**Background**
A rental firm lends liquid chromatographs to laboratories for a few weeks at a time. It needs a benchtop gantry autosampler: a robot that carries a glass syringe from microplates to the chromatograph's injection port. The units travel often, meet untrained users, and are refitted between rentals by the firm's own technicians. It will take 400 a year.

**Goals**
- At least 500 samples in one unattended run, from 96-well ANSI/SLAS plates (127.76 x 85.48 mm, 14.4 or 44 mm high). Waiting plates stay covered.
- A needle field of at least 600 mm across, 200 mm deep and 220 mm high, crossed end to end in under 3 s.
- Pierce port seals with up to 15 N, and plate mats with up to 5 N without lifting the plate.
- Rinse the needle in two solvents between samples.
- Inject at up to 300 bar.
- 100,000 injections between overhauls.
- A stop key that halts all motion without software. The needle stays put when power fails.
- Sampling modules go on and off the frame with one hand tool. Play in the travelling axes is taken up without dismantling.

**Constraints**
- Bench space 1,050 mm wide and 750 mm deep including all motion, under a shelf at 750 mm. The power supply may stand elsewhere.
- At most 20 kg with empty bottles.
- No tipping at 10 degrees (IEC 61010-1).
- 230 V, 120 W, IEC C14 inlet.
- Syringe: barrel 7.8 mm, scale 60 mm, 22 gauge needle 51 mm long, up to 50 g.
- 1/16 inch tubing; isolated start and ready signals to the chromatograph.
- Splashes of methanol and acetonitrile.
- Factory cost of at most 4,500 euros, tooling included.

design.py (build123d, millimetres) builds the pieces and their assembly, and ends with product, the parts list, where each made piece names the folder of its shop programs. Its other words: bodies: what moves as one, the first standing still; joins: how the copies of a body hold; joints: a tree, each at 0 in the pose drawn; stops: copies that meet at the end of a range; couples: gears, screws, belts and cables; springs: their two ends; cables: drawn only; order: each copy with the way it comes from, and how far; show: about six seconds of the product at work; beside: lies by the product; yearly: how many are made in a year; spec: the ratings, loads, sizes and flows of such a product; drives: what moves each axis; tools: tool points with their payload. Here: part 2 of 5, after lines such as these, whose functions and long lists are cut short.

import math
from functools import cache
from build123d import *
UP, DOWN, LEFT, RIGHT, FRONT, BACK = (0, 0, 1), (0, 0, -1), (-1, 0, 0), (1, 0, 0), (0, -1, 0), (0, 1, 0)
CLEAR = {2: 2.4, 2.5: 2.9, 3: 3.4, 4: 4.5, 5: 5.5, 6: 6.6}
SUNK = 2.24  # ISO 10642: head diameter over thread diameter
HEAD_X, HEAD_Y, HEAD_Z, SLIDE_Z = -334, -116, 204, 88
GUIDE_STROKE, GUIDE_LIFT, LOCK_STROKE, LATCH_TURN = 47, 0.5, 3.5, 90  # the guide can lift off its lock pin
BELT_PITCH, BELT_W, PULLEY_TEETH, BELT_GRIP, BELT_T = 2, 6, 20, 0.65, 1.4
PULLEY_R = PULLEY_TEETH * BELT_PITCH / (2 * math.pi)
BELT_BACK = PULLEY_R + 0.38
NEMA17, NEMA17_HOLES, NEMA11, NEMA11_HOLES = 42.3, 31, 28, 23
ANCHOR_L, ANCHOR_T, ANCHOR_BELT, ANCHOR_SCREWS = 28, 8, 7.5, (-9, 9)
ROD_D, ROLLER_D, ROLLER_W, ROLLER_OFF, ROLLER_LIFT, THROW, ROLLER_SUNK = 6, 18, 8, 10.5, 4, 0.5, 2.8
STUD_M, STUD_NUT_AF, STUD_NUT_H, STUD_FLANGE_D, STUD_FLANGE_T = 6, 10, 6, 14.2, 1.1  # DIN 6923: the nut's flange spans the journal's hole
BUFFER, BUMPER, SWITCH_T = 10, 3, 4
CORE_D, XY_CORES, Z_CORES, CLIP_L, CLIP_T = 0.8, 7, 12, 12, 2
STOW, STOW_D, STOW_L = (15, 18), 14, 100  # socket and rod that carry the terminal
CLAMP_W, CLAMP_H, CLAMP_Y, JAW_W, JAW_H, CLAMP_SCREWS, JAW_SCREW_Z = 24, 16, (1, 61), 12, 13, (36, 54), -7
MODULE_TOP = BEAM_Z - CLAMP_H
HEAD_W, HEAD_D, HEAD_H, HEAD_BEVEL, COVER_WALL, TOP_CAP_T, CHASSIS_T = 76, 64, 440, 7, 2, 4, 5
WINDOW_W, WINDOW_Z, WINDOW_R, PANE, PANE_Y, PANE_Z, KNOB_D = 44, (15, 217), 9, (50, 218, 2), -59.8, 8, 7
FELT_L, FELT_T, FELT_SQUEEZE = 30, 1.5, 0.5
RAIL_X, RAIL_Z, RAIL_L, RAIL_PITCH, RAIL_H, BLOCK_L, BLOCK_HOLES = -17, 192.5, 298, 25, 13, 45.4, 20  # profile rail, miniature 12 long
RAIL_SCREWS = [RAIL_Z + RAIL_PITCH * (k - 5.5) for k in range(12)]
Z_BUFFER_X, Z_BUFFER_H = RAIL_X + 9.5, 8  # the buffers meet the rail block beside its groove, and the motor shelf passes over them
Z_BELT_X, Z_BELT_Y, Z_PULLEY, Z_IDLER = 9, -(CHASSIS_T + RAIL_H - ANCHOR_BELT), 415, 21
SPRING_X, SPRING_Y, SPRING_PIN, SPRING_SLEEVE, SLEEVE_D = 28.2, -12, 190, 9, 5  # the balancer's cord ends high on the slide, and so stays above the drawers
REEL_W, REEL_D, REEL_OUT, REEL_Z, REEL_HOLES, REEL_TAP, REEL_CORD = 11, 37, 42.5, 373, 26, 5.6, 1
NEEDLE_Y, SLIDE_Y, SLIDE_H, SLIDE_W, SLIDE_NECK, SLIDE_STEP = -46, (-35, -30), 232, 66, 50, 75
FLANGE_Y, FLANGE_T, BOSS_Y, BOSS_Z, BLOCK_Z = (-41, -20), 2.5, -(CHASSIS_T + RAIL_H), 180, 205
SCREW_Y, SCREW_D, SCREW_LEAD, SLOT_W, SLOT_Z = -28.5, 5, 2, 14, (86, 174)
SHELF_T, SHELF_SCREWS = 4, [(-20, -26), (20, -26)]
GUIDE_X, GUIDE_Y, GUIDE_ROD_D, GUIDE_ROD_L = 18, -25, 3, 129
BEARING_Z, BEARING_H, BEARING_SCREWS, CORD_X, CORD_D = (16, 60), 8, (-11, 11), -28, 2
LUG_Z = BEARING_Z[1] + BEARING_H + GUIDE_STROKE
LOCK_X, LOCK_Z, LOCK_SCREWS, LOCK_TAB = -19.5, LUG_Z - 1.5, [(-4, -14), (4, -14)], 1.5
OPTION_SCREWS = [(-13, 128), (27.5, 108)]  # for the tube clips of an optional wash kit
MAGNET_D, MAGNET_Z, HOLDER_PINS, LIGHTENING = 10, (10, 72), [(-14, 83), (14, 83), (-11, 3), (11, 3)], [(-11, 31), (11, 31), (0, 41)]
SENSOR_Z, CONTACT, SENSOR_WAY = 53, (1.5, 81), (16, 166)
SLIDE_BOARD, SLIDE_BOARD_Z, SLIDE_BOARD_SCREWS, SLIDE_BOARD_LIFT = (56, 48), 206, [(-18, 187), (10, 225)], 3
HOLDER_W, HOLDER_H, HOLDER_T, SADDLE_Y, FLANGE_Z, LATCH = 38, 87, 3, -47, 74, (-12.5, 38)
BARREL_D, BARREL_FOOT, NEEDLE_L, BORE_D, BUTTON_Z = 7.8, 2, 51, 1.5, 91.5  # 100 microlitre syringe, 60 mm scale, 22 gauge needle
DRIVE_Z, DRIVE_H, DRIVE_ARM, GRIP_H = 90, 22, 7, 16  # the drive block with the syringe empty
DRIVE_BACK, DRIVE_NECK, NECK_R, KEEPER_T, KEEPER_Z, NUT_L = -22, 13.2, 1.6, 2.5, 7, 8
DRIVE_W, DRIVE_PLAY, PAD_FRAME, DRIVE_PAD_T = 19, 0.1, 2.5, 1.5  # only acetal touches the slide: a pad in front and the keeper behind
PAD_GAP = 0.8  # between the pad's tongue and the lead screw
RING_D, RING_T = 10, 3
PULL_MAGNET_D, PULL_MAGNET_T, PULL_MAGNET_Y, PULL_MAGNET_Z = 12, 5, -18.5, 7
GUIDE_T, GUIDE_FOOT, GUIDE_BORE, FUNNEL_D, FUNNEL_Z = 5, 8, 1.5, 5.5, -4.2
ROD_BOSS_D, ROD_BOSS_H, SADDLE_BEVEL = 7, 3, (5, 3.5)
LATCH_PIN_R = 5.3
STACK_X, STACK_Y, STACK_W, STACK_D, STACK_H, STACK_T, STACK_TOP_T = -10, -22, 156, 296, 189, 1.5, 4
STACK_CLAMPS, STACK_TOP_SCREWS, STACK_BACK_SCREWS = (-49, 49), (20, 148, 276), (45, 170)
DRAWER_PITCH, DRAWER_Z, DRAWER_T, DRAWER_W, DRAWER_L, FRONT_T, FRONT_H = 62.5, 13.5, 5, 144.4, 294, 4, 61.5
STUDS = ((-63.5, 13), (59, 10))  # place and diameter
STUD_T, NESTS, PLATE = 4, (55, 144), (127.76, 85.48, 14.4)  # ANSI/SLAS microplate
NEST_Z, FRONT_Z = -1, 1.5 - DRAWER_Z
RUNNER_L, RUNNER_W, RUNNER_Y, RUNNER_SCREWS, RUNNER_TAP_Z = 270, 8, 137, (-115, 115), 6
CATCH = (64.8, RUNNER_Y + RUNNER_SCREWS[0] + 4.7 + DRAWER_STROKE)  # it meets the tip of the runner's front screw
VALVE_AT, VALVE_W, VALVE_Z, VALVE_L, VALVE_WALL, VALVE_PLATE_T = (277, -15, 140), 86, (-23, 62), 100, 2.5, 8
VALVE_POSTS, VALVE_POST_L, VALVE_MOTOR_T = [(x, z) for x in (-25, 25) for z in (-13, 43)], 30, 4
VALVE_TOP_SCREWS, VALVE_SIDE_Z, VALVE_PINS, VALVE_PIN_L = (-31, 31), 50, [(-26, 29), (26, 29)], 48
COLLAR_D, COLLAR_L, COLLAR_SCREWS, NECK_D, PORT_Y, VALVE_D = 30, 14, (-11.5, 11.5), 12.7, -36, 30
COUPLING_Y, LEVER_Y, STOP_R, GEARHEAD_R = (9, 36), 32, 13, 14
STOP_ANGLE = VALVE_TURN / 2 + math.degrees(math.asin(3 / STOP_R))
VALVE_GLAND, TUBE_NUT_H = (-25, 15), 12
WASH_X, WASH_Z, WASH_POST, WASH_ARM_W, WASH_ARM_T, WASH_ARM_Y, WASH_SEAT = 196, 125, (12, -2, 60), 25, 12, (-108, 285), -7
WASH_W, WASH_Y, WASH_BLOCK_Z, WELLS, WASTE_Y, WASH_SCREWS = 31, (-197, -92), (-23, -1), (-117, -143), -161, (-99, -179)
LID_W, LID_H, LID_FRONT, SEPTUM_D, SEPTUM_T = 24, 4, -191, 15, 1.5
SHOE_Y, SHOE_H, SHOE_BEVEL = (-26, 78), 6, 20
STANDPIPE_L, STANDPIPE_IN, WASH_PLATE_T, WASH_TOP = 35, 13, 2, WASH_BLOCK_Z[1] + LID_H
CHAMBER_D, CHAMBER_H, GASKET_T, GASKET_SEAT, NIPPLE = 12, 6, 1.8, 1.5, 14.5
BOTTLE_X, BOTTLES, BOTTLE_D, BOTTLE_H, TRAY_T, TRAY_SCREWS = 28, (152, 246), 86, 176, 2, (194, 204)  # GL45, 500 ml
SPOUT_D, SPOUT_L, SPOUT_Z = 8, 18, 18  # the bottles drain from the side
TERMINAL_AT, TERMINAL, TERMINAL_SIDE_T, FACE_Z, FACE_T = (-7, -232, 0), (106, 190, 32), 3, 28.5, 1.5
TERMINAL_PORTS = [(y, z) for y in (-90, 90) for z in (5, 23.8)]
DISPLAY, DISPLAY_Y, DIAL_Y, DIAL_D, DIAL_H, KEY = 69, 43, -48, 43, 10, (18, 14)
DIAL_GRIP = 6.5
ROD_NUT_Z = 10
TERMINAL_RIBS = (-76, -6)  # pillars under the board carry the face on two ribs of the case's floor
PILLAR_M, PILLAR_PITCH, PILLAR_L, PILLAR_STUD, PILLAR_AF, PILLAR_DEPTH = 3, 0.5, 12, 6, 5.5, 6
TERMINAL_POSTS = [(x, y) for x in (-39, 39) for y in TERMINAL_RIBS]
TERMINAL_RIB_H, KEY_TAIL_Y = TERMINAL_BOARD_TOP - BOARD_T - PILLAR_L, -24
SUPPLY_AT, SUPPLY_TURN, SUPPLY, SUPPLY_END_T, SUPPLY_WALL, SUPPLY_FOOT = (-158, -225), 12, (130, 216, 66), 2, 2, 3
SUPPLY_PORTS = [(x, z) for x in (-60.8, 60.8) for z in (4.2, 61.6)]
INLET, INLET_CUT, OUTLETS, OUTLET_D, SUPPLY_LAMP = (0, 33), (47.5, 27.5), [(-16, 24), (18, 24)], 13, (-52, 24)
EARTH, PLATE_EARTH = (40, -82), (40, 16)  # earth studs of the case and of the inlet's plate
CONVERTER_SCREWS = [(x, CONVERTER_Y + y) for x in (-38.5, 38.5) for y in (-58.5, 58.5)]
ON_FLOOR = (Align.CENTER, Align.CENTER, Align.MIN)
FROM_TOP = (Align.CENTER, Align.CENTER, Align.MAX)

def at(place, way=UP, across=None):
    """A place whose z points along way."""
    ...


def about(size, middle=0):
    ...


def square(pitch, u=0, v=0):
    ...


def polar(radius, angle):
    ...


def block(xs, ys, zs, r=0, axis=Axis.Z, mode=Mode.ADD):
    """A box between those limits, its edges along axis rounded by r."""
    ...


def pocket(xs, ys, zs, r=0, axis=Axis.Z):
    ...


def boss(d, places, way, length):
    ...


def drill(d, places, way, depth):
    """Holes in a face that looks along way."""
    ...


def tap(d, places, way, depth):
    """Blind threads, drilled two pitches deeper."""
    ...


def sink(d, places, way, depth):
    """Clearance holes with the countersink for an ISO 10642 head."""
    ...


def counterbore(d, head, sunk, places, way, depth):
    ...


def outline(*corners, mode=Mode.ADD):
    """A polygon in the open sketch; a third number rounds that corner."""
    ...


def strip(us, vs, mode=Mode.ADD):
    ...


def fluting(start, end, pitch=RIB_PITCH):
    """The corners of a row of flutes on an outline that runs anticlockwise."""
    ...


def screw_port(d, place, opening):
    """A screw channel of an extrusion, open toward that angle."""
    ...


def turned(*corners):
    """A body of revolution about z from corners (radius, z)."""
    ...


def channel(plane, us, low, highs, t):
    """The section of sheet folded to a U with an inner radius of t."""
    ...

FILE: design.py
# Z slide

BLOCK_SCREWS = square(BLOCK_HOLES, RAIL_X, BLOCK_Z)
Z_ANCHOR_SCREWS = [(Z_BELT_X + BELT_BACK + ANCHOR_T / 2, BLOCK_Z + z) for z in ANCHOR_SCREWS]


def make_z_slide():
    (face, back), w, n = SLIDE_Y, SLIDE_W / 2, SLIDE_NECK / 2
    with BuildPart() as slide:
        with BuildSketch(Plane.XZ.offset(-BOSS_Y)):
            outline((-n, 0), (n, 0), (n, SLIDE_STEP, 4.5), (w, SLIDE_STEP), (w, SLIDE_H), (-w, SLIDE_H), (-w, SLIDE_STEP), (-n, SLIDE_STEP, 4.5))
        extrude(amount=BOSS_Y - FLANGE_Y[0])
        with BuildSketch(Plane.XZ.offset(-face)):  # the front, between two flanges
            right = [(n - FLANGE_T, -10), (n - FLANGE_T, SLIDE_STEP + FLANGE_T + 2), (w - FLANGE_T, SLIDE_STEP + FLANGE_T + 2, 4.5), (w - FLANGE_T, SLIDE_H + 10)]
            outline(*right, *[(-x, *rest) for x, *rest in reversed(right)])
        extrude(amount=face - FLANGE_Y[0], mode=Mode.SUBTRACT)
        with BuildSketch(Plane.XZ.offset(-BOSS_Y)):  # the back, open to the left for the cord
            outline((-w - 10, -10), (n - FLANGE_T, -10), (n - FLANGE_T, SLIDE_STEP + FLANGE_T + 2), (w - FLANGE_T - 5, SLIDE_STEP + FLANGE_T + 2, 2.5), (w - FLANGE_T - 5, BOSS_Z, 4.5), (-w - 10, BOSS_Z))
        extrude(amount=BOSS_Y - back, mode=Mode.SUBTRACT)
        pocket(about(SLOT_W), SLIDE_Y, SLOT_Z, 1.6, Axis.Y)
        pocket(about(SCREW_D + 1.5), (face, SCREW_Y + 4), (SLOT_Z[1] - 5, SLIDE_H))  # way for the lead screw
        drill(MAGNET_D + 0.1, [(0, face, z) for z in MAGNET_Z], FRONT, 3)
        drill(11, [(x, face, z) for x, z in LIGHTENING], FRONT, 5)
        drill(2, [(x, face, z) for x, z in HOLDER_PINS], FRONT, 5)
        drill(8, [(SENSOR_WAY[0], face, SENSOR_WAY[1])], FRONT, 5)
        sink(3, [(x, face, z + BEARING_H / 2) for x in BEARING_SCREWS for z in BEARING_Z], FRONT, 5)
        drill(3.4, [(LOCK_X, face, LOCK_Z)], FRONT, 5)
        drill(2.5, [(LOCK_X + x, face, LOCK_Z + z) for x, z in LOCK_SCREWS], FRONT, 5)
        tap(2.5, [(x, face, z) for x, z in OPTION_SCREWS], FRONT, 5)
        drill(3, [(0, face, SENSOR_Z), (CONTACT[0], face, CONTACT[1])], FRONT, 5)
        counterbore(CLEAR[3], 6, 4, [(x, face, z) for x, z in BLOCK_SCREWS + Z_ANCHOR_SCREWS], FRONT, BOSS_Y - face)
        tap(3, [(x, face, z) for x, z in SLIDE_BOARD_SCREWS], FRONT, 7)
        tap(3, [(SPRING_X, BOSS_Y, SPRING_PIN)], BACK, 6)
        tap(3, [(x, y, SLIDE_H) for x, y in SHELF_SCREWS], UP, 7)
    return slide.part


def make_motor_shelf():
    with BuildPart() as shelf:
        with BuildSketch():
            m, (x, y) = NEMA11 / 2 + 1.5, SHELF_SCREWS[1]
            right = [(m, SCREW_Y - m, 2), (m, y - 5, 2.2), (x + 4.5, y - 5, 2), (x + 4.5, y + 5, 2), (m, y + 5, 2.2), (m, SCREW_Y + NEMA11 / 2 + 0.5, 2)]
            outline(*right, *[(-u, *rest) for u, *rest in reversed(right)])
        extrude(amount=SHELF_T)
        drill(22.2, [(0, SCREW_Y, SHELF_T)], UP, SHELF_T)  # NEMA 11 pilot
        sink(2.5, [(x, y, 0) for x, y in square(NEMA11_HOLES, 0, SCREW_Y)], DOWN, SHELF_T)
        drill(CLEAR[3], [(x, y, SHELF_T) for x, y in SHELF_SCREWS], UP, SHELF_T)
    return shelf.part


def make_drive_block():
    face = SLIDE_Y[0] - DRIVE_PLAY - DRIVE_PAD_T
    with BuildPart() as drive:
        block(about(DRIVE_NECK), (face, DRIVE_BACK), (0, DRIVE_H), NECK_R, Axis.Y)
        block(about(DRIVE_W), (NEEDLE_Y + 6, face), (0, DRIVE_H))
        block(about(16), (NEEDLE_Y - 7, face), (DRIVE_H - DRIVE_ARM, DRIVE_H))
        pocket(about(4.4), (NEEDLE_Y - 12, NEEDLE_Y + 2.2), (0, DRIVE_H), 2.15)
        tap(10, [(0, SCREW_Y, DRIVE_H)], UP, NUT_L + 1.5)  # M10 x 1 for the lead nut
        drill(SCREW_D + 0.6, [(0, SCREW_Y, DRIVE_H)], UP, DRIVE_H)
        drill(3, [(0, DRIVE_BACK, KEEPER_Z)], BACK, DRIVE_BACK - SCREW_Y)
    return drive.part


def make_drive_pad():
    """A frame on the drive block's neck. It runs on the slide's face, and its tongue between the sides of the slot."""
    face, tight = SLIDE_Y[0] - DRIVE_PLAY, 0.08
    with BuildPart() as pad:
        block(about(DRIVE_W), (face - DRIVE_PAD_T, face), (-PAD_FRAME, DRIVE_H + PAD_FRAME), 1, Axis.Y)
        block(about(SLOT_W - 2 * DRIVE_PLAY), (face, SCREW_Y - SCREW_D / 2 - PAD_GAP), (-PAD_FRAME, tight / 2))
        pocket(about(DRIVE_NECK - tight), (face - DRIVE_PAD_T, SLIDE_Y[1]), about(DRIVE_H - tight, DRIVE_H / 2), NECK_R - tight / 2, Axis.Y)
    return pad.part


def make_drive_keeper():
    """Its two feet run on the slide's back, so that the plunger's force can't tip the drive block and bend the lead screw."""
    foot, back = SLIDE_Y[1] + DRIVE_PLAY, DRIVE_BACK + KEEPER_T
    with BuildPart() as keeper:
        block(about(SLOT_W + 6), (foot, back), (0, DRIVE_H))
        pocket(about(DRIVE_NECK + 0.1), (foot, DRIVE_BACK), (0, DRIVE_H))
        sink(3, [(0, back, KEEPER_Z)], BACK, KEEPER_T)
    return keeper.part


def make_plunger_holder():
    with BuildPart() as holder:
        block(about(14), (-6, 5.9), (0, GRIP_H))
        pocket(about(3.2), (-6, 6), (0, 3))
        pocket(about(RING_D + 1), (-6, 6), (2.5, 9), 1.3, Axis.Y)  # the plunger's button slides in here, under the ring
        drill(4, [(0, 0, GRIP_H)], UP, GRIP_H - 6)
    return holder.part


def make_button_ring():
    """Knurled, and locked on the stud's tip: it screws the stud down on the plunger's button."""
    r = RING_D / 2
    with BuildPart() as ring:
        turned((2, 0), (r - 0.3, 0), (r, 0.3), (r, RING_T - 0.3), (r - 0.3, RING_T), (2, RING_T))
    return ring.part


def make_thumb_nut():
    with BuildPart() as nut:
        turned((2, 0), (5.4, 0), (5.9, 0.5), (5.9, 5.5), (5.4, 6), (2, 6))
    return nut.part


def make_syringe_holder():
    back, face = SLIDE_Y[0], SLIDE_Y[0] - HOLDER_T
    with BuildPart() as holder:
        block(about(HOLDER_W), (face, back), (0, HOLDER_H))
        for zs in ((5, 12), (FLANGE_Z - 8, FLANGE_Z - 1.3)):  # saddles; the barrel's flange lies between the upper two
            block(about(HOLDER_W), (SADDLE_Y, face), zs)
        with BuildSketch(Plane.XZ.offset(-face)):
            right = [(HOLDER_W / 2, FLANGE_Z + 1.3), (HOLDER_W / 2, FLANGE_Z + 6 - SADDLE_BEVEL[1]), (HOLDER_W / 2 - SADDLE_BEVEL[0], FLANGE_Z + 6)]
            outline(*right, *[(-x, z) for x, z in reversed(right)])
        extrude(amount=face - SADDLE_Y)
        pocket(about(BARREL_D + 0.2), (SADDLE_Y, NEEDLE_Y + BARREL_D / 2), (0, HOLDER_H))
        drill(MAGNET_D + 0.1, [(0, back, z) for z in MAGNET_Z], BACK, 2)
        drill(4.1, [(6, back, SENSOR_Z)], BACK, 2)  # coding magnet
        drill(2.1, [(x, back, z) for x, z in HOLDER_PINS], BACK, HOLDER_T)
        with Locations(*[at((x, back, z), BACK) for x, z in HOLDER_PINS]):  # lead-in for the pins
            Cone(1, 2, 1, align=FROM_TOP, mode=Mode.SUBTRACT)
        drill(3, [(LATCH[0], back, LATCH[1])], BACK, HOLDER_T)
        drill(2, [(LATCH[0], back, LATCH[1] + LATCH_PIN_R)], BACK, HOLDER_T)
    return holder.part


LATCH_UNDER = SLIDE_Y[0] - HOLDER_T - NEEDLE_Y + BARREL_D / 2


def make_syringe_latch():
    play = math.degrees(0.2 / LATCH_PIN_R)
    with BuildPart() as latch:
        Cylinder(8, LATCH_UNDER, align=ON_FLOOR)
        with BuildSketch(Plane.XY.offset(LATCH_UNDER)), Locations((-LATCH[0] / 2 - 2, 0)):
            SlotCenterToCenter(-LATCH[0] - 4, 16)
        extrude(amount=5)
        counterbore(4.1, 9.5, LATCH_UNDER - 4.4, [(0, 0, LATCH_UNDER + 5)], UP, LATCH_UNDER + 5)
        with BuildSketch():  # its ends meet the stop pin when the latch is shut and open
            SlotArc(CenterArc((0, 0), LATCH_PIN_R, 90 - LATCH_TURN + play, LATCH_TURN - 2 * play, mode=Mode.PRIVATE), 2.4)
        extrude(amount=3.3, mode=Mode.SUBTRACT)
    return latch.part


def make_rod_bearing():
    with BuildPart() as bearing:
        block((CORD_X - 3.5, GUIDE_X + 4), (SLIDE_Y[1], FLANGE_Y[1]), (0, BEARING_H), 1)
        drill(GUIDE_ROD_D + 0.1, [(x, GUIDE_Y, BEARING_H) for x in (-GUIDE_X, GUIDE_X)], UP, BEARING_H)
        drill(CORD_D + 0.5, [(CORD_X, GUIDE_Y, BEARING_H)], UP, BEARING_H)
        drill(4, [(5, GUIDE_Y - 1, BEARING_H)], UP, BEARING_H)  # way for the Hall sensor's lead
        drill(3, [(x, SLIDE_Y[1], BEARING_H / 2) for x in BEARING_SCREWS], FRONT, 10)
    return bearing.part


def make_guide_rod():
    with BuildPart() as rod:
        Cylinder(GUIDE_ROD_D / 2, GUIDE_ROD_L, align=ON_FLOOR)
    return rod.part


def make_cord_lug():
    with BuildPart() as lug:
        block((CORD_X - 3, 4.5 - GUIDE_X), about(9, GUIDE_Y), (0, BEARING_H), 1)
        drill(GUIDE_ROD_D + 0.1, [(-GUIDE_X, GUIDE_Y, BEARING_H)], UP, BEARING_H)
        drill(CORD_D + 0.5, [(CORD_X, GUIDE_Y, BEARING_H)], UP, BEARING_H)
        drill(3, [(-GUIDE_X, GUIDE_Y + 4.5, BEARING_H / 2)], BACK, 4.5)
    return lug.part


def make_needle_guide():
    seat = PULL_MAGNET_D / 2 + 1
    with BuildPart() as guide:
        with BuildSketch():
            right = [(5, NEEDLE_Y - 6.5, 4), (GUIDE_X + 5, GUIDE_Y - 3, 3), (GUIDE_X + 4, GUIDE_Y + 4, 3), (seat, GUIDE_Y + 4, 2.2), (seat, PULL_MAGNET_Y)]
            outline(*right, *[(-x, *rest) for x, *rest in reversed(right)])
            outline((-11, GUIDE_Y - 2, 2.2), (0, NEEDLE_Y + 5.5, 2.2), (11, GUIDE_Y - 2, 2.2), mode=Mode.SUBTRACT)
        extrude(amount=-GUIDE_T)
        block((-seat, seat), (PULL_MAGNET_Y - PULL_MAGNET_T - 2, PULL_MAGNET_Y), (0, PULL_MAGNET_Z + seat))
        boss(10, [(0, NEEDLE_Y, -GUIDE_T)], DOWN, GUIDE_FOOT)
        counterbore(GUIDE_BORE, 7, -FUNNEL_Z, [(0, NEEDLE_Y, 0)], UP, GUIDE_T + GUIDE_FOOT)
        with Locations((0, NEEDLE_Y, FUNNEL_Z)):  # it leads a new needle in; the tip then stays in the bore over the whole stroke
            Cone(GUIDE_BORE / 2, FUNNEL_D / 2, (FUNNEL_D - GUIDE_BORE) / 2, align=FROM_TOP, mode=Mode.SUBTRACT)
        boss(ROD_BOSS_D, [(x, GUIDE_Y, 0) for x in (-GUIDE_X, GUIDE_X)], UP, ROD_BOSS_H)
        drill(GUIDE_ROD_D + 0.03, [(x, GUIDE_Y, ROD_BOSS_H) for x in (-GUIDE_X, GUIDE_X)], UP, GUIDE_T + ROD_BOSS_H)
        with Locations(*[(x, GUIDE_Y, ROD_BOSS_H) for x in (-GUIDE_X, GUIDE_X)]):
            Cone(1, 2, 1, align=FROM_TOP, mode=Mode.SUBTRACT)
        drill(PULL_MAGNET_D + 0.1, [(0, PULL_MAGNET_Y, PULL_MAGNET_Z)], BACK, PULL_MAGNET_T)
    return guide.part


# Drawer stack

STACK_SIDE = STACK_H - STACK_TOP_T
DRAWER_LEVELS = [DRAWER_Z + k * DRAWER_PITCH for k in range(3)]
FLOOR_H, FLOOR_SCREW_Z = 6.8, 4.4
STACK_SIDE_SCREWS = ([(y, z) for z in (STACK_SIDE - 4, FLOOR_SCREW_Z) for y in STACK_TOP_SCREWS] + [(STACK_D - 8, z) for z in STACK_BACK_SCREWS]
                     + [(RUNNER_Y + y, z + RUNNER_TAP_Z) for z in DRAWER_LEVELS for y in RUNNER_SCREWS])
STACK_INSIDE = STACK_W / 2 - STACK_T


def make_stack_side():
    with BuildPart() as side:
        block((0, STACK_T), (0, STACK_D), (0, STACK_SIDE))
        drill(CLEAR[3], [(0, y, z) for y, z in STACK_SIDE_SCREWS], LEFT, STACK_T)
    return side.part


def stack_floor_section():
    with BuildSketch(Plane.XZ) as section:
        right = [(STACK_INSIDE, 0), (STACK_INSIDE, FLOOR_H), (STACK_INSIDE - 5, FLOOR_H), (STACK_INSIDE - 5, 2)]
        outline(*right, *[(-x, z) for x, z in reversed(right)])
    return section.sketch


def make_stack_floor():
    with BuildPart() as floor:
        extrude(stack_floor_section(), amount=STACK_D, dir=BACK)
        for side, way in ((-1, LEFT), (1, RIGHT)):
            drill(3, [(side * STACK_INSIDE, y, FLOOR_SCREW_Z) for y in STACK_TOP_SCREWS], way, 5)
    return floor.part


def stack_top_section():
    w = STACK_W / 2
    with BuildSketch(Plane.XZ) as section:
        right = [(STACK_INSIDE - 5, 0), (STACK_INSIDE - 5, -8), (STACK_INSIDE, -8), (STACK_INSIDE, 0), (w, 0), (w, STACK_TOP_T)]
        left = [(-x, z) for x, z in reversed(right)]
        lands = [about(CLAMP_W, x) for x in STACK_CLAMPS]
        rows = [(w - 1, lands[1][1]), (lands[1][0], lands[0][1]), (lands[0][0], 1 - w)]
        outline(*right, *[p for a, b in rows for p in fluting((a, STACK_TOP_T), (b, STACK_TOP_T))], *left)
    return section.sketch


def make_stack_top():
    with BuildPart() as top:
        extrude(stack_top_section(), amount=STACK_D, dir=BACK)
        for side, way in ((-1, LEFT), (1, RIGHT)):
            drill(3, [(side * STACK_INSIDE, y, -4) for y in STACK_TOP_SCREWS], way, 5)
        sink(4, [(x, y - STACK_Y, 0) for x in STACK_CLAMPS for y in CLAMP_SCREWS], DOWN, STACK_TOP_T)
    return top.part


BACK_Z, BACK_FLANGE = (7.2, STACK_SIDE - 9), 14


def make_stack_back():  # steel, for the drawers' magnets
    with BuildPart() as back:
        extrude(channel(Plane.XY.offset(BACK_Z[0]), about(2 * STACK_INSIDE), 0, (BACK_FLANGE, BACK_FLANGE), STACK_T), amount=BACK_Z[1] - BACK_Z[0])
        drill(4.2, [(STACK_INSIDE, 8, z) for z in STACK_BACK_SCREWS], RIGHT, 2 * STACK_INSIDE)  # clinch nuts M3
    return back.part


def runner_section():
    under = -DRAWER_T / 2
    with BuildSketch(Plane.XZ) as section:
        outline((-RUNNER_W, under - 4), (0, under - 4), (0, 10.5), (-RUNNER_W, 10.5), (-RUNNER_W, 0.4 - under), (-4, 0.4 - under), (-4, under), (-RUNNER_W, under))
    return section.sketch


def make_runner():
    with BuildPart() as runner:
        extrude(runner_section(), amount=RUNNER_L / 2, both=True)
        drill(3, [(0, y, RUNNER_TAP_Z) for y in RUNNER_SCREWS], RIGHT, RUNNER_W)
    return runner.part


def make_drawer():
    top = DRAWER_T / 2
    with BuildPart() as drawer:
        block(about(DRAWER_W), (0, DRAWER_L), about(DRAWER_T), 2)
        for y in NESTS:  # each takes one ANSI/SLAS microplate
            pocket(about(PLATE[0] + 0.6), about(PLATE[1] + 0.6, y), (NEST_Z, top), 2.2)
            pocket(about(PLATE[0] - 12), about(PLATE[1] - 12, y), (-top, NEST_Z), 6)
        pocket(about(PLATE[0] - 12), (201, DRAWER_L - 14), (-top, top), 6)
        drill(4, [(*CATCH, top)], UP, DRAWER_T)
        tap(3, [(x, 0, 0) for x, _ in STUDS], FRONT, 9)
        drill(3.1, [(0, DRAWER_L, 0)], BACK, 3.5)
    return drawer.part


def make_drawer_front():
    with BuildPart() as front:
        block(about(STACK_W), (-FRONT_T, 0), (FRONT_Z, FRONT_Z + FRONT_H), 1.5, Axis.Y)
        drill(CLEAR[3], [(x, 0, 0) for x, _ in STUDS], BACK, FRONT_T)
    return front.part


def stud(d):
    with BuildPart() as disc:
        turned((0, 0), (d / 2, 0), (d / 2, STUD_T - 0.5), (d / 2 - 0.5, STUD_T), (0, STUD_T))
        sink(3, [(0, 0, STUD_T)], UP, STUD_T)
    return disc.part


def make_pull_stud():
    return stud(STUDS[0][1])


def make_small_stud():
    return stud(STUDS[1][1])


# Valve drive

VALVE_INSIDE = (about(VALVE_W - 2 * VALVE_WALL), (VALVE_Z[0] + VALVE_WALL, VALVE_Z[1] - VALVE_WALL))
VALVE_PLATES = (VALVE_PLATE_T / 2, VALVE_L - VALVE_PLATE_T / 2)
VALVE_STOPS = [polar(STOP_R, 90 + side * STOP_ANGLE) for side in (1, -1)]
GEARHEAD_SCREWS = [polar(GEARHEAD_R, a) for a in (0, 90, 180, 270)]


def valve_sleeve_section():
    with BuildSketch(Plane.XZ) as section:
        with Locations((0, sum(VALVE_Z) / 2)):
            RectangleRounded(VALVE_W, VALVE_Z[1] - VALVE_Z[0], 2)
            RectangleRounded(VALVE_W - 2 * VALVE_WALL, VALVE_Z[1] - VALVE_Z[0] - 2 * VALVE_WALL, 0.5, mode=Mode.SUBTRACT)
    return section.sketch


def make_valve_sleeve():
    with BuildPart() as sleeve:
        extrude(valve_sleeve_section(), amount=VALVE_L, dir=BACK)
        sink(2.5, [(x, y, VALVE_Z[1]) for x in VALVE_TOP_SCREWS for y in VALVE_PLATES], UP, VALVE_WALL)
        for side, way in ((-1, LEFT), (1, RIGHT)):
            sink(2.5, [(side * VALVE_W / 2, y, VALVE_SIDE_Z) for y in VALVE_PLATES], way, VALVE_WALL)
        drill(CLEAR[4], [(0, y - VALVE_AT[1], VALVE_Z[1]) for y in CLAMP_SCREWS], UP, VALVE_Z[1] - VALVE_Z[0])  # the lower two let the key in
    return sleeve.part


def valve_plate():
    (x0, x1), (z0, z1) = VALVE_INSIDE
    with BuildPart() as plate:
        block((x0 + 0.1, x1 - 0.1), (0, VALVE_PLATE_T), (z0 + 0.3, z1), 1, Axis.Y)
        tap(2.5, [(x, VALVE_PLATE_T / 2, z1) for x in VALVE_TOP_SCREWS], UP, 6.5)
        for x, way in ((x0 + 0.1, LEFT), (x1 - 0.1, RIGHT)):
            tap(2.5, [(x, VALVE_PLATE_T / 2, VALVE_SIDE_Z)], way, 6.5)
    return plate.part


def make_valve_front():
    with BuildPart() as plate:
        add(valve_plate())
        drill(16, [(0, 0, 0)], FRONT, VALVE_PLATE_T)
        sink(3, [(x, 0, z) for x, z in VALVE_POSTS], FRONT, VALVE_PLATE_T)
        sink(3, [(x, VALVE_PLATE_T, z) for x, z in VALVE_PINS + [(x, 0) for x in COLLAR_SCREWS]], BACK, VALVE_PLATE_T)
    return plate.part


def make_valve_back():
    with BuildPart() as plate:
        add(valve_plate())
        pocket((-33, 33), (0, VALVE_PLATE_T - 2), (-14, 44), 6, Axis.Y)
        drill(9, [(VALVE_GLAND[0], VALVE_PLATE_T, VALVE_GLAND[1])], BACK, VALVE_PLATE_T)
    return plate.part


def make_valve_motor_plate():
    with BuildPart() as plate:
        block(about(60), (0, VALVE_MOTOR_T), (-19, 49), 4, Axis.Y)
        drill(16.5, [(0, 0, 0)], FRONT, VALVE_MOTOR_T)
        drill(CLEAR[3], [(x, 0, z) for x, z in VALVE_POSTS], FRONT, VALVE_MOTOR_T)
        sink(3, [(x, 0, z) for x, z in GEARHEAD_SCREWS], FRONT, VALVE_MOTOR_T)
        drill(3, [(x, 0, z) for x, z in VALVE_STOPS], FRONT, VALVE_MOTOR_T)
    return plate.part


def make_valve_collar():
    r, bore = COLLAR_D / 2, NECK_D / 2 + 0.05
    with BuildPart() as collar:
        turned((bore, -3), (7.6, -3), (7.95, -2.6), (7.95, 0), (r, 0), (r, COLLAR_L - 1), (r - 1, COLLAR_L), (bore, COLLAR_L))
        tap(3, [(x, 0, 0) for x in COLLAR_SCREWS], DOWN, 9)
        drill(4, [(0, r, COLLAR_L / 2)], BACK, r)
    return collar.part


def make_valve_pin():
    with BuildPart() as pin:
        turned((0, 0), (2.5, 0), (2.5, VALVE_PIN_L - 0.5), (2, VALVE_PIN_L), (0, VALVE_PIN_L))
        tap(3, [(0, 0, 0)], DOWN, 9)
    return pin.part


def make_coupling():
    length = COUPLING_Y[1] - COUPLING_Y[0]
    with BuildPart() as coupling:
        turned((3, 0), (6.5, 0), (7, 0.5), (7, length - 0.5), (6.5, length), (3, length))
        pocket(about(20), about(2.6), (0, 6))  # slot for the cross pin of the valve's shaft
        drill(3, [(0, 7, LEVER_Y - COUPLING_Y[0])], BACK, 7)
        drill(4, [(0, 7, 16)], BACK, 7)
    return coupling.part


# Wash station

def wash_post_section():
    width, front, rear = WASH_POST
    with BuildSketch() as section:
        outline((-width / 2, front, 1), (width / 2, front, 1), (width / 2, rear, 1), (-width / 2, rear, 1))
        strip(about(width - 6), (CLAMP_Y[0] + 1, CLAMP_SCREWS[0] - 5.5), Mode.SUBTRACT)
        with Locations(*[(0, y) for y in CLAMP_SCREWS]):
            Circle(2.3, mode=Mode.SUBTRACT)
    return section.sketch


def make_wash_post():
    with BuildPart() as post:
        extrude(wash_post_section(), amount=MODULE_TOP - WASH_Z - SHOE_H)
    return post.part


def make_wash_shoe():
    with BuildPart() as shoe:
        with BuildSketch(Plane.YZ):
            outline((SHOE_Y[0], 0), (SHOE_Y[1], 0), (SHOE_Y[1], SHOE_H), (SHOE_Y[0] + SHOE_BEVEL, SHOE_H), (SHOE_Y[0], 1))
        extrude(amount=WASH_ARM_W / 2, both=True)
        drill(CLEAR[4], [(0, y, SHOE_H) for y in CLAMP_SCREWS], UP, SHOE_H)
    return shoe.part


def make_wash_arm():
    with BuildPart() as arm:
        block(about(WASH_ARM_W), WASH_ARM_Y, (-WASH_ARM_T, 0))
        pocket(about(WASH_ARM_W), (WASH_ARM_Y[0], WASH_Y[1]), (WASH_SEAT, 0))
        drill(4, [(0, WASH_SCREWS[0], WASH_SEAT)], UP, WASH_ARM_T + WASH_SEAT)
        counterbore(CLEAR[4], 8, 7, [(0, y, -WASH_ARM_T) for y in CLAMP_SCREWS], DOWN, WASH_ARM_T)
        drill(4, [(0, y, 0) for y in TRAY_SCREWS], UP, WASH_ARM_T)
    return arm.part

def make_wash_block():
    under, top = WASH_BLOCK_Z
    wells = [(0, y, top) for y in (*WELLS, WASTE_Y)]
    with BuildPart() as body:
        block(about(WASH_W), WASH_Y, WASH_BLOCK_Z, 3)
        chamfer(body.faces().sort_by(Axis.Z)[-1].edges(), 1)
        pocket(about(WASH_W), (WASH_ARM_Y[0], WASH_Y[1]), (under, WASH_SEAT))  # its shoulder bears on the arm's end
        with BuildSketch(Plane.XY.offset(top)):  # the wells run over into this gutter, and it into the waste
            with Locations((0, (WELLS[0] + WASTE_Y) / 2)):
                SlotCenterToCenter(WELLS[0] - WASTE_Y, CHAMBER_D, rotation=90)
        extrude(amount=-CHAMBER_H, mode=Mode.SUBTRACT)
        drill(7, wells, UP, top - under - STANDPIPE_IN)
        counterbore(6, 8.1, GASKET_SEAT, [(x, y, under) for x, y, _ in wells], DOWN, STANDPIPE_IN)
        drill(CLEAR[4], [(0, WASH_SCREWS[0], top)], UP, top - under)
        tap(4, [(0, WASH_SCREWS[1], top)], UP, 13)
    return body.part


def make_wash_lid():
    with BuildPart() as lid:
        block(about(LID_W), (LID_FRONT, WASH_Y[1] - 1), (0, LID_H), 3)
        chamfer(lid.faces().sort_by(Axis.Z)[-1].edges(), 1)
        counterbore(CHAMBER_D - 2, SEPTUM_D, SEPTUM_T, [(0, y, LID_H) for y in (*WELLS, WASTE_Y)], UP, LID_H)
        drill(CLEAR[4], [(0, y, LID_H) for y in WASH_SCREWS], UP, LID_H)
    return lid.part


def make_standpipe():
    r, top = 2.3, STANDPIPE_L + STANDPIPE_IN - 0.2
    with BuildPart() as pipe:
        turned((1.5, -8), (r, -8), (3, -7.3), (3, -2), (r, -2), (r, 0), (4, 0), (4, STANDPIPE_L), (r, STANDPIPE_L), (r, STANDPIPE_L + 2), (3, STANDPIPE_L + 2),
               (3, top - 0.7), (r, top), (1.5, top))
        for side in (-1, 1):  # spanner flats
            pocket(about(8), (side * 3.5, side * 5), (0, 6))
    return pipe.part


def make_wash_plate():
    with BuildPart() as plate:
        block(about(WASH_W - 1), (WELLS[1] - 13, WELLS[0] + 13), (0, WASH_PLATE_T), 2)
        drill(CLEAR[6], [(0, y, 0) for y in WELLS], DOWN, WASH_PLATE_T)
    return plate.part


TRAY_W, TRAY_H = BOTTLE_D + 2 * TRAY_T + 2, 35
TRAY_X, TRAY_Y = about(TRAY_W, BOTTLE_X), (BOTTLES[0] - TRAY_W / 2, BOTTLES[1] + TRAY_W / 2)


def make_bottle_tray():
    with BuildPart() as tray:
        extrude(channel(Plane.XZ.offset(-TRAY_Y[0] - 2 * TRAY_T), TRAY_X, 0, (TRAY_H, TRAY_H), TRAY_T), amount=TRAY_Y[1] - TRAY_Y[0] - 4 * TRAY_T, dir=BACK)
        extrude(channel(Plane.YZ.offset(BOTTLE_X), TRAY_Y, 0, (TRAY_H, TRAY_H), TRAY_T), amount=TRAY_W / 2 - 3 * TRAY_T, both=True)
        for y in BOTTLES:  # notches for the spouts
            pocket((TRAY_X[0], TRAY_X[0] + TRAY_T), about(SPOUT_D + 2, y), (TRAY_T + SPOUT_Z - SPOUT_D / 2 - 1, TRAY_H + 10), SPOUT_D / 2, Axis.X)
        drill(CLEAR[4], [(0, y, 0) for y in TRAY_SCREWS], DOWN, TRAY_T)
    return tray.part


# Terminal

TERMINAL_L = TERMINAL[0] - 2 * TERMINAL_SIDE_T
TERMINAL_LEAD = (0, 14)


def terminal_section():
    half, high = TERMINAL[1] / 2, TERMINAL[2]
    with BuildSketch(Plane.YZ) as section:
        right = [(half, 0, 2), (half, high, 2), (half - 6, high), (half - 6, FACE_Z + FACE_T + 0.2), (half - 3, FACE_Z + FACE_T + 0.2), (half - 3, FACE_Z), (half - 6, FACE_Z), (half - 6, FACE_Z - 1.8), (half - 2.2, FACE_Z - 1.8), (half - 2.2, 2.2)]
        outline(*[(-y, *rest) for y, *rest in reversed(right)], *right)
        for y in TERMINAL_RIBS:
            strip(about(9, y), (0, TERMINAL_RIB_H))
        for place, opening in zip(TERMINAL_PORTS, (45, -30, 135, -150)):
            screw_port(3, place, opening)
    return section.sketch


def make_terminal_case():
    with BuildPart() as case:
        extrude(terminal_section(), amount=TERMINAL_L / 2, both=True)
        for side, way in ((-1, LEFT), (1, RIGHT)):
            drill(3, [(side * TERMINAL_L / 2, y, z) for y, z in TERMINAL_PORTS], way, 10)
        drill(9, [(TERMINAL_LEAD[0], TERMINAL[1] / 2, TERMINAL_LEAD[1])], BACK, 2.2)
        sink(3, [(x, y, 0) for x, y in TERMINAL_POSTS], DOWN, TERMINAL_RIB_H)
    return case.part


def make_terminal_side():
    with BuildPart() as side:
        block((0, TERMINAL_SIDE_T), about(TERMINAL[1]), (0, TERMINAL[2]), 2, Axis.X)
        sink(3, [(TERMINAL_SIDE_T, y, z) for y, z in TERMINAL_PORTS], RIGHT, TERMINAL_SIDE_T)
        drill(6.4, [(TERMINAL_SIDE_T, 0, ROD_NUT_Z)], RIGHT, TERMINAL_SIDE_T)  # clinch nut M5 for the rod's stud
    return side.part


def make_terminal_face():
    with BuildPart() as face:
        block(about(TERMINAL_L - 0.4), about(TERMINAL[1] - 6.6), (0, FACE_T))
        pocket(about(DISPLAY), about(DISPLAY, DISPLAY_Y), (0, FACE_T), 1)
        pocket(about(20), about(3, KEY_TAIL_Y), (0, FACE_T), 1)  # way for the keypad's bare film tail, 8 x 0.3
        drill(8, [(0, DIAL_Y, 0)], DOWN, FACE_T)
        drill(4.2, [(x, y, 0) for x, y in TERMINAL_POSTS], DOWN, FACE_T)
    return face.part


def make_dial():
    r = DIAL_D / 2
    with BuildPart() as dial:
        turned((0, 0), (r - 0.5, 0), (r, 0.5), (r, DIAL_H - 1), (r - 1, DIAL_H), (9.6, DIAL_H), (9.6, DIAL_H - 0.6), (8, DIAL_H - 0.6), (8, DIAL_H), (0, DIAL_H))
        drill(6, [(0, 0, 0)], DOWN, DIAL_H - 2.5)
        drill(9, [(*polar(15.2, 70), DIAL_H)], UP, 1.2)  # finger rest
        with Locations((0, 0, DIAL_H)), PolarLocations(r + 1.25, 48):  # fluted grip
            Cylinder(1.6, DIAL_GRIP, align=FROM_TOP, mode=Mode.SUBTRACT)
        counterbore(3, 3.5, r - 10, [(0, -r, 4)], FRONT, r)
    return dial.part


# Power supply

SUPPLY_L = SUPPLY[1] - 2 * SUPPLY_END_T


def supply_section():
    w, high = SUPPLY[0] / 2, SUPPLY[2]
    with BuildSketch(Plane.XZ) as section:
        outline((2 - w, 0), (w - 2, 0), (w, 2), *fluting((w, 3), (w, high - 3)), (w, high - 2), (w - 2, high), *fluting((w - 3, high), (-21, high)), *fluting((-36, high), (3 - w, high)),
                (2 - w, high), (-w, high - 2), *fluting((-w, high - 3), (-w, 3)), (-w, 2))
        strip(about(SUPPLY[0] - 2 * SUPPLY_WALL - 0.4), (SUPPLY_WALL, high - SUPPLY_WALL - 0.2), Mode.SUBTRACT)
        for place, opening in zip(SUPPLY_PORTS, (45, -45, 135, -135)):
            screw_port(2.5, place, opening)
    return section.sketch


def make_supply_case():
    with BuildPart() as case:
        extrude(supply_section(), amount=SUPPLY_L / 2, both=True)
        for side, way in ((-1, FRONT), (1, BACK)):
            drill(2.5, [(x, side * SUPPLY_L / 2, z) for x, z in SUPPLY_PORTS], way, 10)
        drill(CLEAR[3], [(x, y, 0) for x, y in CONVERTER_SCREWS], DOWN, SUPPLY_WALL)
        drill(CLEAR[4], [(*EARTH, 0)], DOWN, SUPPLY_WALL)
    return case.part


def supply_end():
    with BuildPart() as plate:
        block(about(SUPPLY[0]), (-SUPPLY_END_T, 0), (0, SUPPLY[2]), 3, Axis.Y)
        sink(2.5, [(x, -SUPPLY_END_T, z) for x, z in SUPPLY_PORTS], FRONT, SUPPLY_END_T)
    return plate.part


def make_inlet_plate():
    with BuildPart() as plate:
        add(supply_end())
        pocket(about(INLET_CUT[0], INLET[0]), (-SUPPLY_END_T, 0), about(INLET_CUT[1], INLET[1]), 1, Axis.Y)  # IEC 60320 C14 inlet with switch
        drill(4, [(PLATE_EARTH[0], 0, PLATE_EARTH[1])], BACK, SUPPLY_END_T)  # flush earth stud
    return plate.part


def make_outlet_plate():
    with BuildPart() as plate:
        add(supply_end())
        drill(OUTLET_D, [(x, 0, z) for x, z in OUTLETS], BACK, SUPPLY_END_T)
        drill(3.1, [(SUPPLY_LAMP[0], 0, SUPPLY_LAMP[1])], BACK, SUPPLY_END_T)
    return plate.part


# Bought parts

HEX_KEY = {2: 1.5, 2.5: 2, 3: 2.5, 4: 3, 5: 4}
SMALL_KEY = {2.5: 1.5, 3: 2, 4: 2.5, 5: 3}


def hexagon(across, low, high, mode=Mode.ADD):
    with BuildSketch(Plane.XY.offset(low), mode=Mode.PRIVATE) as section:
        RegularPolygon(across / 2, 6, major_radius=False)
    extrude(section.sketch, amount=high - low, mode=mode)


def shank(d, length):
    return [(0, -length), (0.38 * d, -length), (d / 2, 0.12 * d - length)]


@cache
def make_cap_screw(d, length):  # ISO 4762
    r = {2: 1.9, 2.5: 2.25, 3: 2.75, 4: 3.5, 5: 4.25}[d]
    with BuildPart() as screw:
        turned(*shank(d, length), (d / 2, 0), (r, 0), (r, 0.9 * d), (r - 0.08 * d, d), (0, d))
        hexagon(HEX_KEY[d], 0.45 * d, d, Mode.SUBTRACT)
    return screw.part


@cache
def make_button_screw(d, length):  # ISO 7380
    with BuildPart() as screw:
        turned(*shank(d, length), (d / 2, 0), (0.95 * d, 0), (0.95 * d, 0.08 * d), (0.8 * d, 0.3 * d), (0.4 * d, 0.55 * d), (0, 0.55 * d))
        hexagon(SMALL_KEY[d], 0.2 * d, d, Mode.SUBTRACT)
    return screw.part


@cache
def make_sunk_screw(d, length):  # ISO 10642
    with BuildPart() as screw:
        turned(*shank(d, length), (d / 2, (1 - SUNK) * d / 2), (SUNK * d / 2, 0), (0, 0))
        hexagon(SMALL_KEY[d], -0.44 * d, 0, Mode.SUBTRACT)
    return screw.part


def make_set_screw(d, length):  # ISO 4026
    with BuildPart() as screw:
        turned(*shank(d, length), (d / 2, 0), (0, 0))
        hexagon(d / 2, -min(d / 2, 0.39 * length), 0, Mode.SUBTRACT)
    return screw.part


def make_flange_nut():
    with BuildPart() as nut:
        hexagon(STUD_NUT_AF, 0, STUD_NUT_H)
        Cone(0.475 * STUD_NUT_AF + 1.732 * STUD_NUT_H, 0.475 * STUD_NUT_AF, STUD_NUT_H, align=ON_FLOOR, mode=Mode.INTERSECT)
        Cylinder(STUD_FLANGE_D / 2, STUD_FLANGE_T, align=ON_FLOOR)
        with Locations((0, 0, STUD_FLANGE_T)):
            Cone(STUD_FLANGE_D / 2, STUD_NUT_AF / 2, 0.22 * (STUD_FLANGE_D - STUD_NUT_AF), align=ON_FLOOR)
        drill(STUD_M, [(0, 0, STUD_NUT_H)], UP, STUD_NUT_H)
        Cone(0.55 * STUD_M, 0.5 * STUD_M, 0.05 * STUD_M, align=ON_FLOOR, mode=Mode.SUBTRACT)
    return nut.part


def make_nut(d, across, high):
    with BuildPart() as nut:
        hexagon(across, 0, high)
        drill(d, [(0, 0, high)], UP, high)
    return nut.part


@cache
def make_round(d, length, bore=0):
    """Dowels, magnets, washers, spacers, pads and rods, standing on z = 0."""
    with BuildPart() as body:
        Cylinder(d / 2, length, align=ON_FLOOR)
        if bore:
            drill(bore, [(0, 0, length)], UP, length)
    return body.part


def make_hanging(d, length):
    """Threaded rods and adhesive feet, which hang from z = 0."""
    with BuildPart() as body:
        Cylinder(d / 2, length, align=FROM_TOP)
    return body.part


def make_pillar():
    with BuildPart() as pillar:
        Cylinder(0.59 * PILLAR_AF, PILLAR_L, align=ON_FLOOR)
        chamfer(pillar.edges().filter_by(GeomType.CIRCLE), 0.08 * PILLAR_AF)
        with BuildSketch():
            RegularPolygon(PILLAR_AF / 2, 6, major_radius=False, rotation=30)
        extrude(amount=PILLAR_L, mode=Mode.INTERSECT)
        drill(PILLAR_M, [(0, 0, PILLAR_L)], UP, PILLAR_DEPTH)
        Cylinder(PILLAR_M / 2 - 0.65 * PILLAR_PITCH, 1.5 * PILLAR_PITCH, align=FROM_TOP)  # undercut
        with Locations((0, 0, -1.5 * PILLAR_PITCH)):
            Cylinder(PILLAR_M / 2, PILLAR_STUD - 1.5 * PILLAR_PITCH, align=FROM_TOP)
        chamfer(pillar.edges().group_by(Axis.Z)[0], 0.6 * PILLAR_PITCH)
    return pillar.part


def make_groove_nut():
    with BuildPart() as nut:
        block(about(16), about(10.4), (0, 4))
        drill(4, [(0, 0, 4)], UP, 4)
    return nut.part


def make_thumb_screw():
    length = STOW[1] - STOW_D / 2 + 3
    with BuildPart() as screw:
        turned((0, -length), (2, -length), (2, 0), (4, 0), (4, 3), (6.5, 3), (6.5, 10), (5.5, 11), (0, 11))
        with Locations((0, 0, 3)), PolarLocations(6.9, 16):
            Cylinder(0.8, 8, align=ON_FLOOR, mode=Mode.SUBTRACT)
    return screw.part


def make_slotted_screw(length):  # DIN 921
    with BuildPart() as screw:
        turned(*shank(4, length), (2, 0), (7, 0), (7, 2), (5.5, 3), (0, 3))
        pocket(about(1.2), about(16), (1.5, 3))
    return screw.part


def make_shoulder_screw():
    with BuildPart() as screw:
        turned((0, -2.8), (1.5, -2.8), (1.5, 0), (2, 0), (2, 9.9), (3.6, 9.9), (3.6, 12.9), (0, 12.9))
        hexagon(2, 11, 13, Mode.SUBTRACT)
    return screw.part


def make_buffer():
    with BuildPart() as buffer:
        turned((0, -4), (2, -4), (2, 0), (BUFFER / 2, 0), (BUFFER / 2, BUFFER), (0, BUFFER))
    return buffer.part


def make_z_buffer():
    """It is struck from the side."""
    with BuildPart() as buffer:
        turned((0, -4), (2, -4), (2, 0), (BUFFER / 2, 0), (BUFFER / 2, Z_BUFFER_H), (0, Z_BUFFER_H))
        hexagon(HEX_KEY[4], Z_BUFFER_H - 3, Z_BUFFER_H, Mode.SUBTRACT)
    return buffer.part


def make_switch():
    """A flat proximity switch. One type senses through its +x face, the other through its top at that end."""
    with BuildPart() as switch:
        block((-5, 14), about(8), (0, SWITCH_T), 1)
        drill(3.2, [(0, 0, SWITCH_T)], UP, SWITCH_T)
    return switch.part


def make_hall_strip():
    with BuildPart() as sensor:
        block(about(22), about(8), (0, SWITCH_T), 1)
        drill(3.2, [(0, 0, SWITCH_T)], UP, SWITCH_T)
    return sensor.part


def make_stepper(side, length, holes, thread, deep, encoder, shaft):
    with BuildPart() as motor:
        Box(side, side, length, align=FROM_TOP)
        chamfer(motor.edges().filter_by(Axis.Z), side / 10)
        boss(22, [(0, 0, 0)], UP, 2)
        boss(24, [(0, 0, -length)], DOWN, encoder)
        drill(shaft + 0.1, [(0, 0, 2)], UP, length - 2)
        drill(thread, [(x, y, 0) for x, y in square(holes)], UP, deep)
    return motor.part


def make_motor_shaft(d, inside, length, flat):
    with BuildPart() as shaft:
        turned((0, -inside), (d / 2, -inside), (d / 2, length - 0.3), (d / 2 - 0.3, length), (0, length))
        pocket(about(d), (d / 2 - 0.5, d), (length - flat, length))
    return shaft.part


def toothed_wheel(low, high):
    with BuildSketch(Plane.XY.offset(low), mode=Mode.PRIVATE) as wheel:
        Circle(PULLEY_R - 0.26)
        with PolarLocations(PULLEY_R - 0.26, PULLEY_TEETH):
            Polygon((0.2, 0.7), (-0.76, 0.42), (-0.76, -0.42), (0.2, -0.7), align=None, mode=Mode.SUBTRACT)
    extrude(wheel.sketch, amount=high - low)


def make_pulley():
    """z = 0 is the belt's middle; the hub lies toward the motor."""
    with BuildPart() as pulley:
        toothed_wheel(-3.5, 3.5)
        boss(16, [(0, 0, 3.5)], UP, 1)
        boss(16, [(0, 0, -3.5)], DOWN, 6)
        drill(5, [(0, 0, 4.5)], UP, 14)
        drill(3, [(0, 8, -6.8)], BACK, 8)
    return pulley.part


def make_idler():
    with BuildPart() as idler:
        toothed_wheel(-3.3, 3.3)
        boss(16, [(0, 0, 3.3)], UP, 0.5)
        boss(16, [(0, 0, -3.3)], DOWN, 0.5)
        drill(8.6, [(0, 0, 4)], UP, 8)
    return idler.part


def make_inner_ring():
    with BuildPart() as ring:
        Cylinder(4.27, ROLLER_W)
        drill(5, [(0, 0, ROLLER_W / 2)], UP, ROLLER_W)
    return ring.part


def make_roller():
    with BuildPart() as roller:
        Cylinder(ROLLER_D / 2, ROLLER_W - 0.4)
        Torus(ROLLER_OFF + 0.02, ROD_D / 2 + 0.02, mode=Mode.SUBTRACT)
        drill(8.6, [(0, 0, ROLLER_W / 2)], UP, ROLLER_W)
    return roller.part


def make_belt(centres):
    """Round a pulley at the origin and an idler at x = centres. It is an open belt with both ends in the clamp, drawn closed and at rest"""
    def spot(s, off):
        r, half = PULLEY_R + off, math.pi * PULLEY_R
        s %= 2 * (centres + half)
        if s < centres:
            return s, r
        if s < centres + half:
            return centres + r * math.sin((s - centres) / PULLEY_R), r * math.cos((s - centres) / PULLEY_R)
        if s < 2 * centres + half:
            return 2 * centres + half - s, -r
        return -r * math.sin((s - 2 * centres - half) / PULLEY_R), -r * math.cos((s - 2 * centres - half) / PULLEY_R)

    tooth = ((-0.6, -0.22), (-0.3, -0.96), (0.3, -0.96), (0.6, -0.22))
    inside = [(*spot(k * BELT_PITCH + u, off), -BELT_W / 2) for k in range(centres + PULLEY_TEETH) for u, off in tooth]
    with BuildSketch(Plane.XY.offset(-BELT_W / 2)) as back:
        with Locations((centres / 2, 0)):
            SlotCenterToCenter(centres, 2 * BELT_BACK)
    with BuildPart() as belt:
        extrude(Face(back.sketch.face().outer_wire(), [Wire.make_polygon(inside)]), amount=BELT_W, dir=UP)
    return belt.part


def rail_bar(length, play, mode=Mode.ADD):
    right = [(6 + play, -play), (6 + play, 3.6), (5 + play, 4.6), (5 + play, 5.4), (6 + play, 6.4), (6 + play, 8 + play)]
    with BuildSketch(Plane.YZ, mode=Mode.PRIVATE) as section:
        outline(*right, *[(-y, z) for y, z in reversed(right)])
    extrude(section.sketch, amount=length / 2, both=True, mode=mode)


def make_rail():
    with BuildPart() as rail:
        rail_bar(RAIL_L, 0)
        counterbore(3.5, 6, 4.5, [(z - RAIL_Z, 0, 8) for z in RAIL_SCREWS], UP, 8)
    return rail.part


def make_rail_block():
    with BuildPart() as carriage:
        block(about(32.4), about(27), (3, RAIL_H))
        block(about(BLOCK_L), about(26), (3, RAIL_H - 0.5))
        rail_bar(BLOCK_L, 0.05, Mode.SUBTRACT)
        drill(3, [(x, y, RAIL_H) for x, y in square(BLOCK_HOLES)], UP, 3.5)
    return carriage.part


def make_reel():
    """It is screwed to y = 0, and its cord leaves downward."""
    r = REEL_D / 2
    with BuildPart() as reel:
        with BuildSketch(Plane.YZ):
            outline((0, -r), (0, r), (-REEL_OUT, r, r - 0.5), (-REEL_OUT, -r, r - 0.5))
        extrude(amount=REEL_W / 2, both=True)
        drill(3, [(0, 0, z) for z in about(REEL_HOLES)], BACK, REEL_TAP)
        drill(REEL_CORD + 0.2, [(0, SPRING_Y + CHASSIS_T, -r)], DOWN, r)
    return reel.part


def make_reel_cord():  # what is wound on the drum is left out
    eye = (SLEEVE_D + REEL_CORD) / 2
    with BuildPart() as cord:
        with Locations(at((0, 0, 0), FRONT)):
            Torus(eye, REEL_CORD / 2)
        boss(REEL_CORD * 0.98, [(0, 0, eye)], UP, REEL_Z - (SLIDE_Z - HEAD_Z + SPRING_PIN) - eye)
    return cord.part


def make_cord():
    low, high, r = BEARING_Z[0], LUG_Z + BEARING_H, CORD_D / 2
    with BuildPart() as cord:
        turned((0, low - 3), (2 * r, low - 3), (2 * r, low), (r, low), (r, high), (2 * r, high), (2 * r, high + 3), (0, high + 3))
    return cord.part


def make_felt():
    with BuildPart() as felt:
        block((0, FELT_T), about(PANE[2]), about(FELT_L))
    return felt.part


def make_clip(cores):
    """It sticks on z = 0, and the cable runs along x."""
    with BuildPart() as clip:
        block(about(CLIP_L), about(cores * CORE_D + 0.9), (0, CLIP_T))
        pocket(about(CLIP_L), about(cores * CORE_D + 0.1), about(CORE_D, CLIP_T / 2))
    return clip.part


def make_lead_screw():
    with BuildPart() as screw:
        turned((0, -26), (SCREW_D / 2, -26), (SCREW_D / 2, SLIDE_H + SHELF_T - SLOT_Z[0] - 2.5), (SCREW_D / 2 - 0.5, SLIDE_H + SHELF_T - SLOT_Z[0] - 2), (0, SLIDE_H + SHELF_T - SLOT_Z[0] - 2))
    return screw.part


def make_lead_nut():
    r = SCREW_D / 2 + 0.03
    with BuildPart() as nut:
        turned((r, -NUT_L), (5, -NUT_L), (5, 0), (6, 0), (6, 2), (r, 2))
    return nut.part


def make_solenoid():
    with BuildPart() as coil:
        block(about(19), about(20), (0, 16), 2)
        counterbore(3.1, 6.1, 0.1, [(0, 0, 16)], UP, 16)
        block(about(15), (-18, -9), (0, LOCK_TAB), 1)
        drill(CLEAR[2.5], [(x, y, 0) for x, y in LOCK_SCREWS], DOWN, LOCK_TAB)
    return coil.part


def make_solenoid_pin():
    with BuildPart() as pin:
        turned((0, -8), (1.2, -8), (1.5, -7.7), (1.5, 12), (0, 12))
    return pin.part


def make_barrel():
    r, bore = BARREL_D / 2, BORE_D / 2
    with BuildPart() as barrel:
        turned((0.2, BARREL_FOOT), (r, BARREL_FOOT), (r, FLANGE_Z - 1.2), (6.2, FLANGE_Z - 1.2), (6.2, FLANGE_Z + 1.2), (bore, FLANGE_Z + 1.2), (bore, 6), (0.2, 6))
    return barrel.part


def make_needle():
    with BuildPart() as needle:
        turned((0.2, -4 - NEEDLE_L), (0.36, -4 - NEEDLE_L), (0.36, -4), (2, -4), (3, -3), (3, BARREL_FOOT), (0.2, BARREL_FOOT))
    return needle.part


def make_plunger():
    with BuildPart() as plunger:
        turned((0, 6), (BORE_D / 2 - 0.02, 6), (BORE_D / 2 - 0.02, BUTTON_Z), (3.7, BUTTON_Z), (3.7, BUTTON_Z + 2.5), (0, BUTTON_Z + 2.5))
    return plunger.part
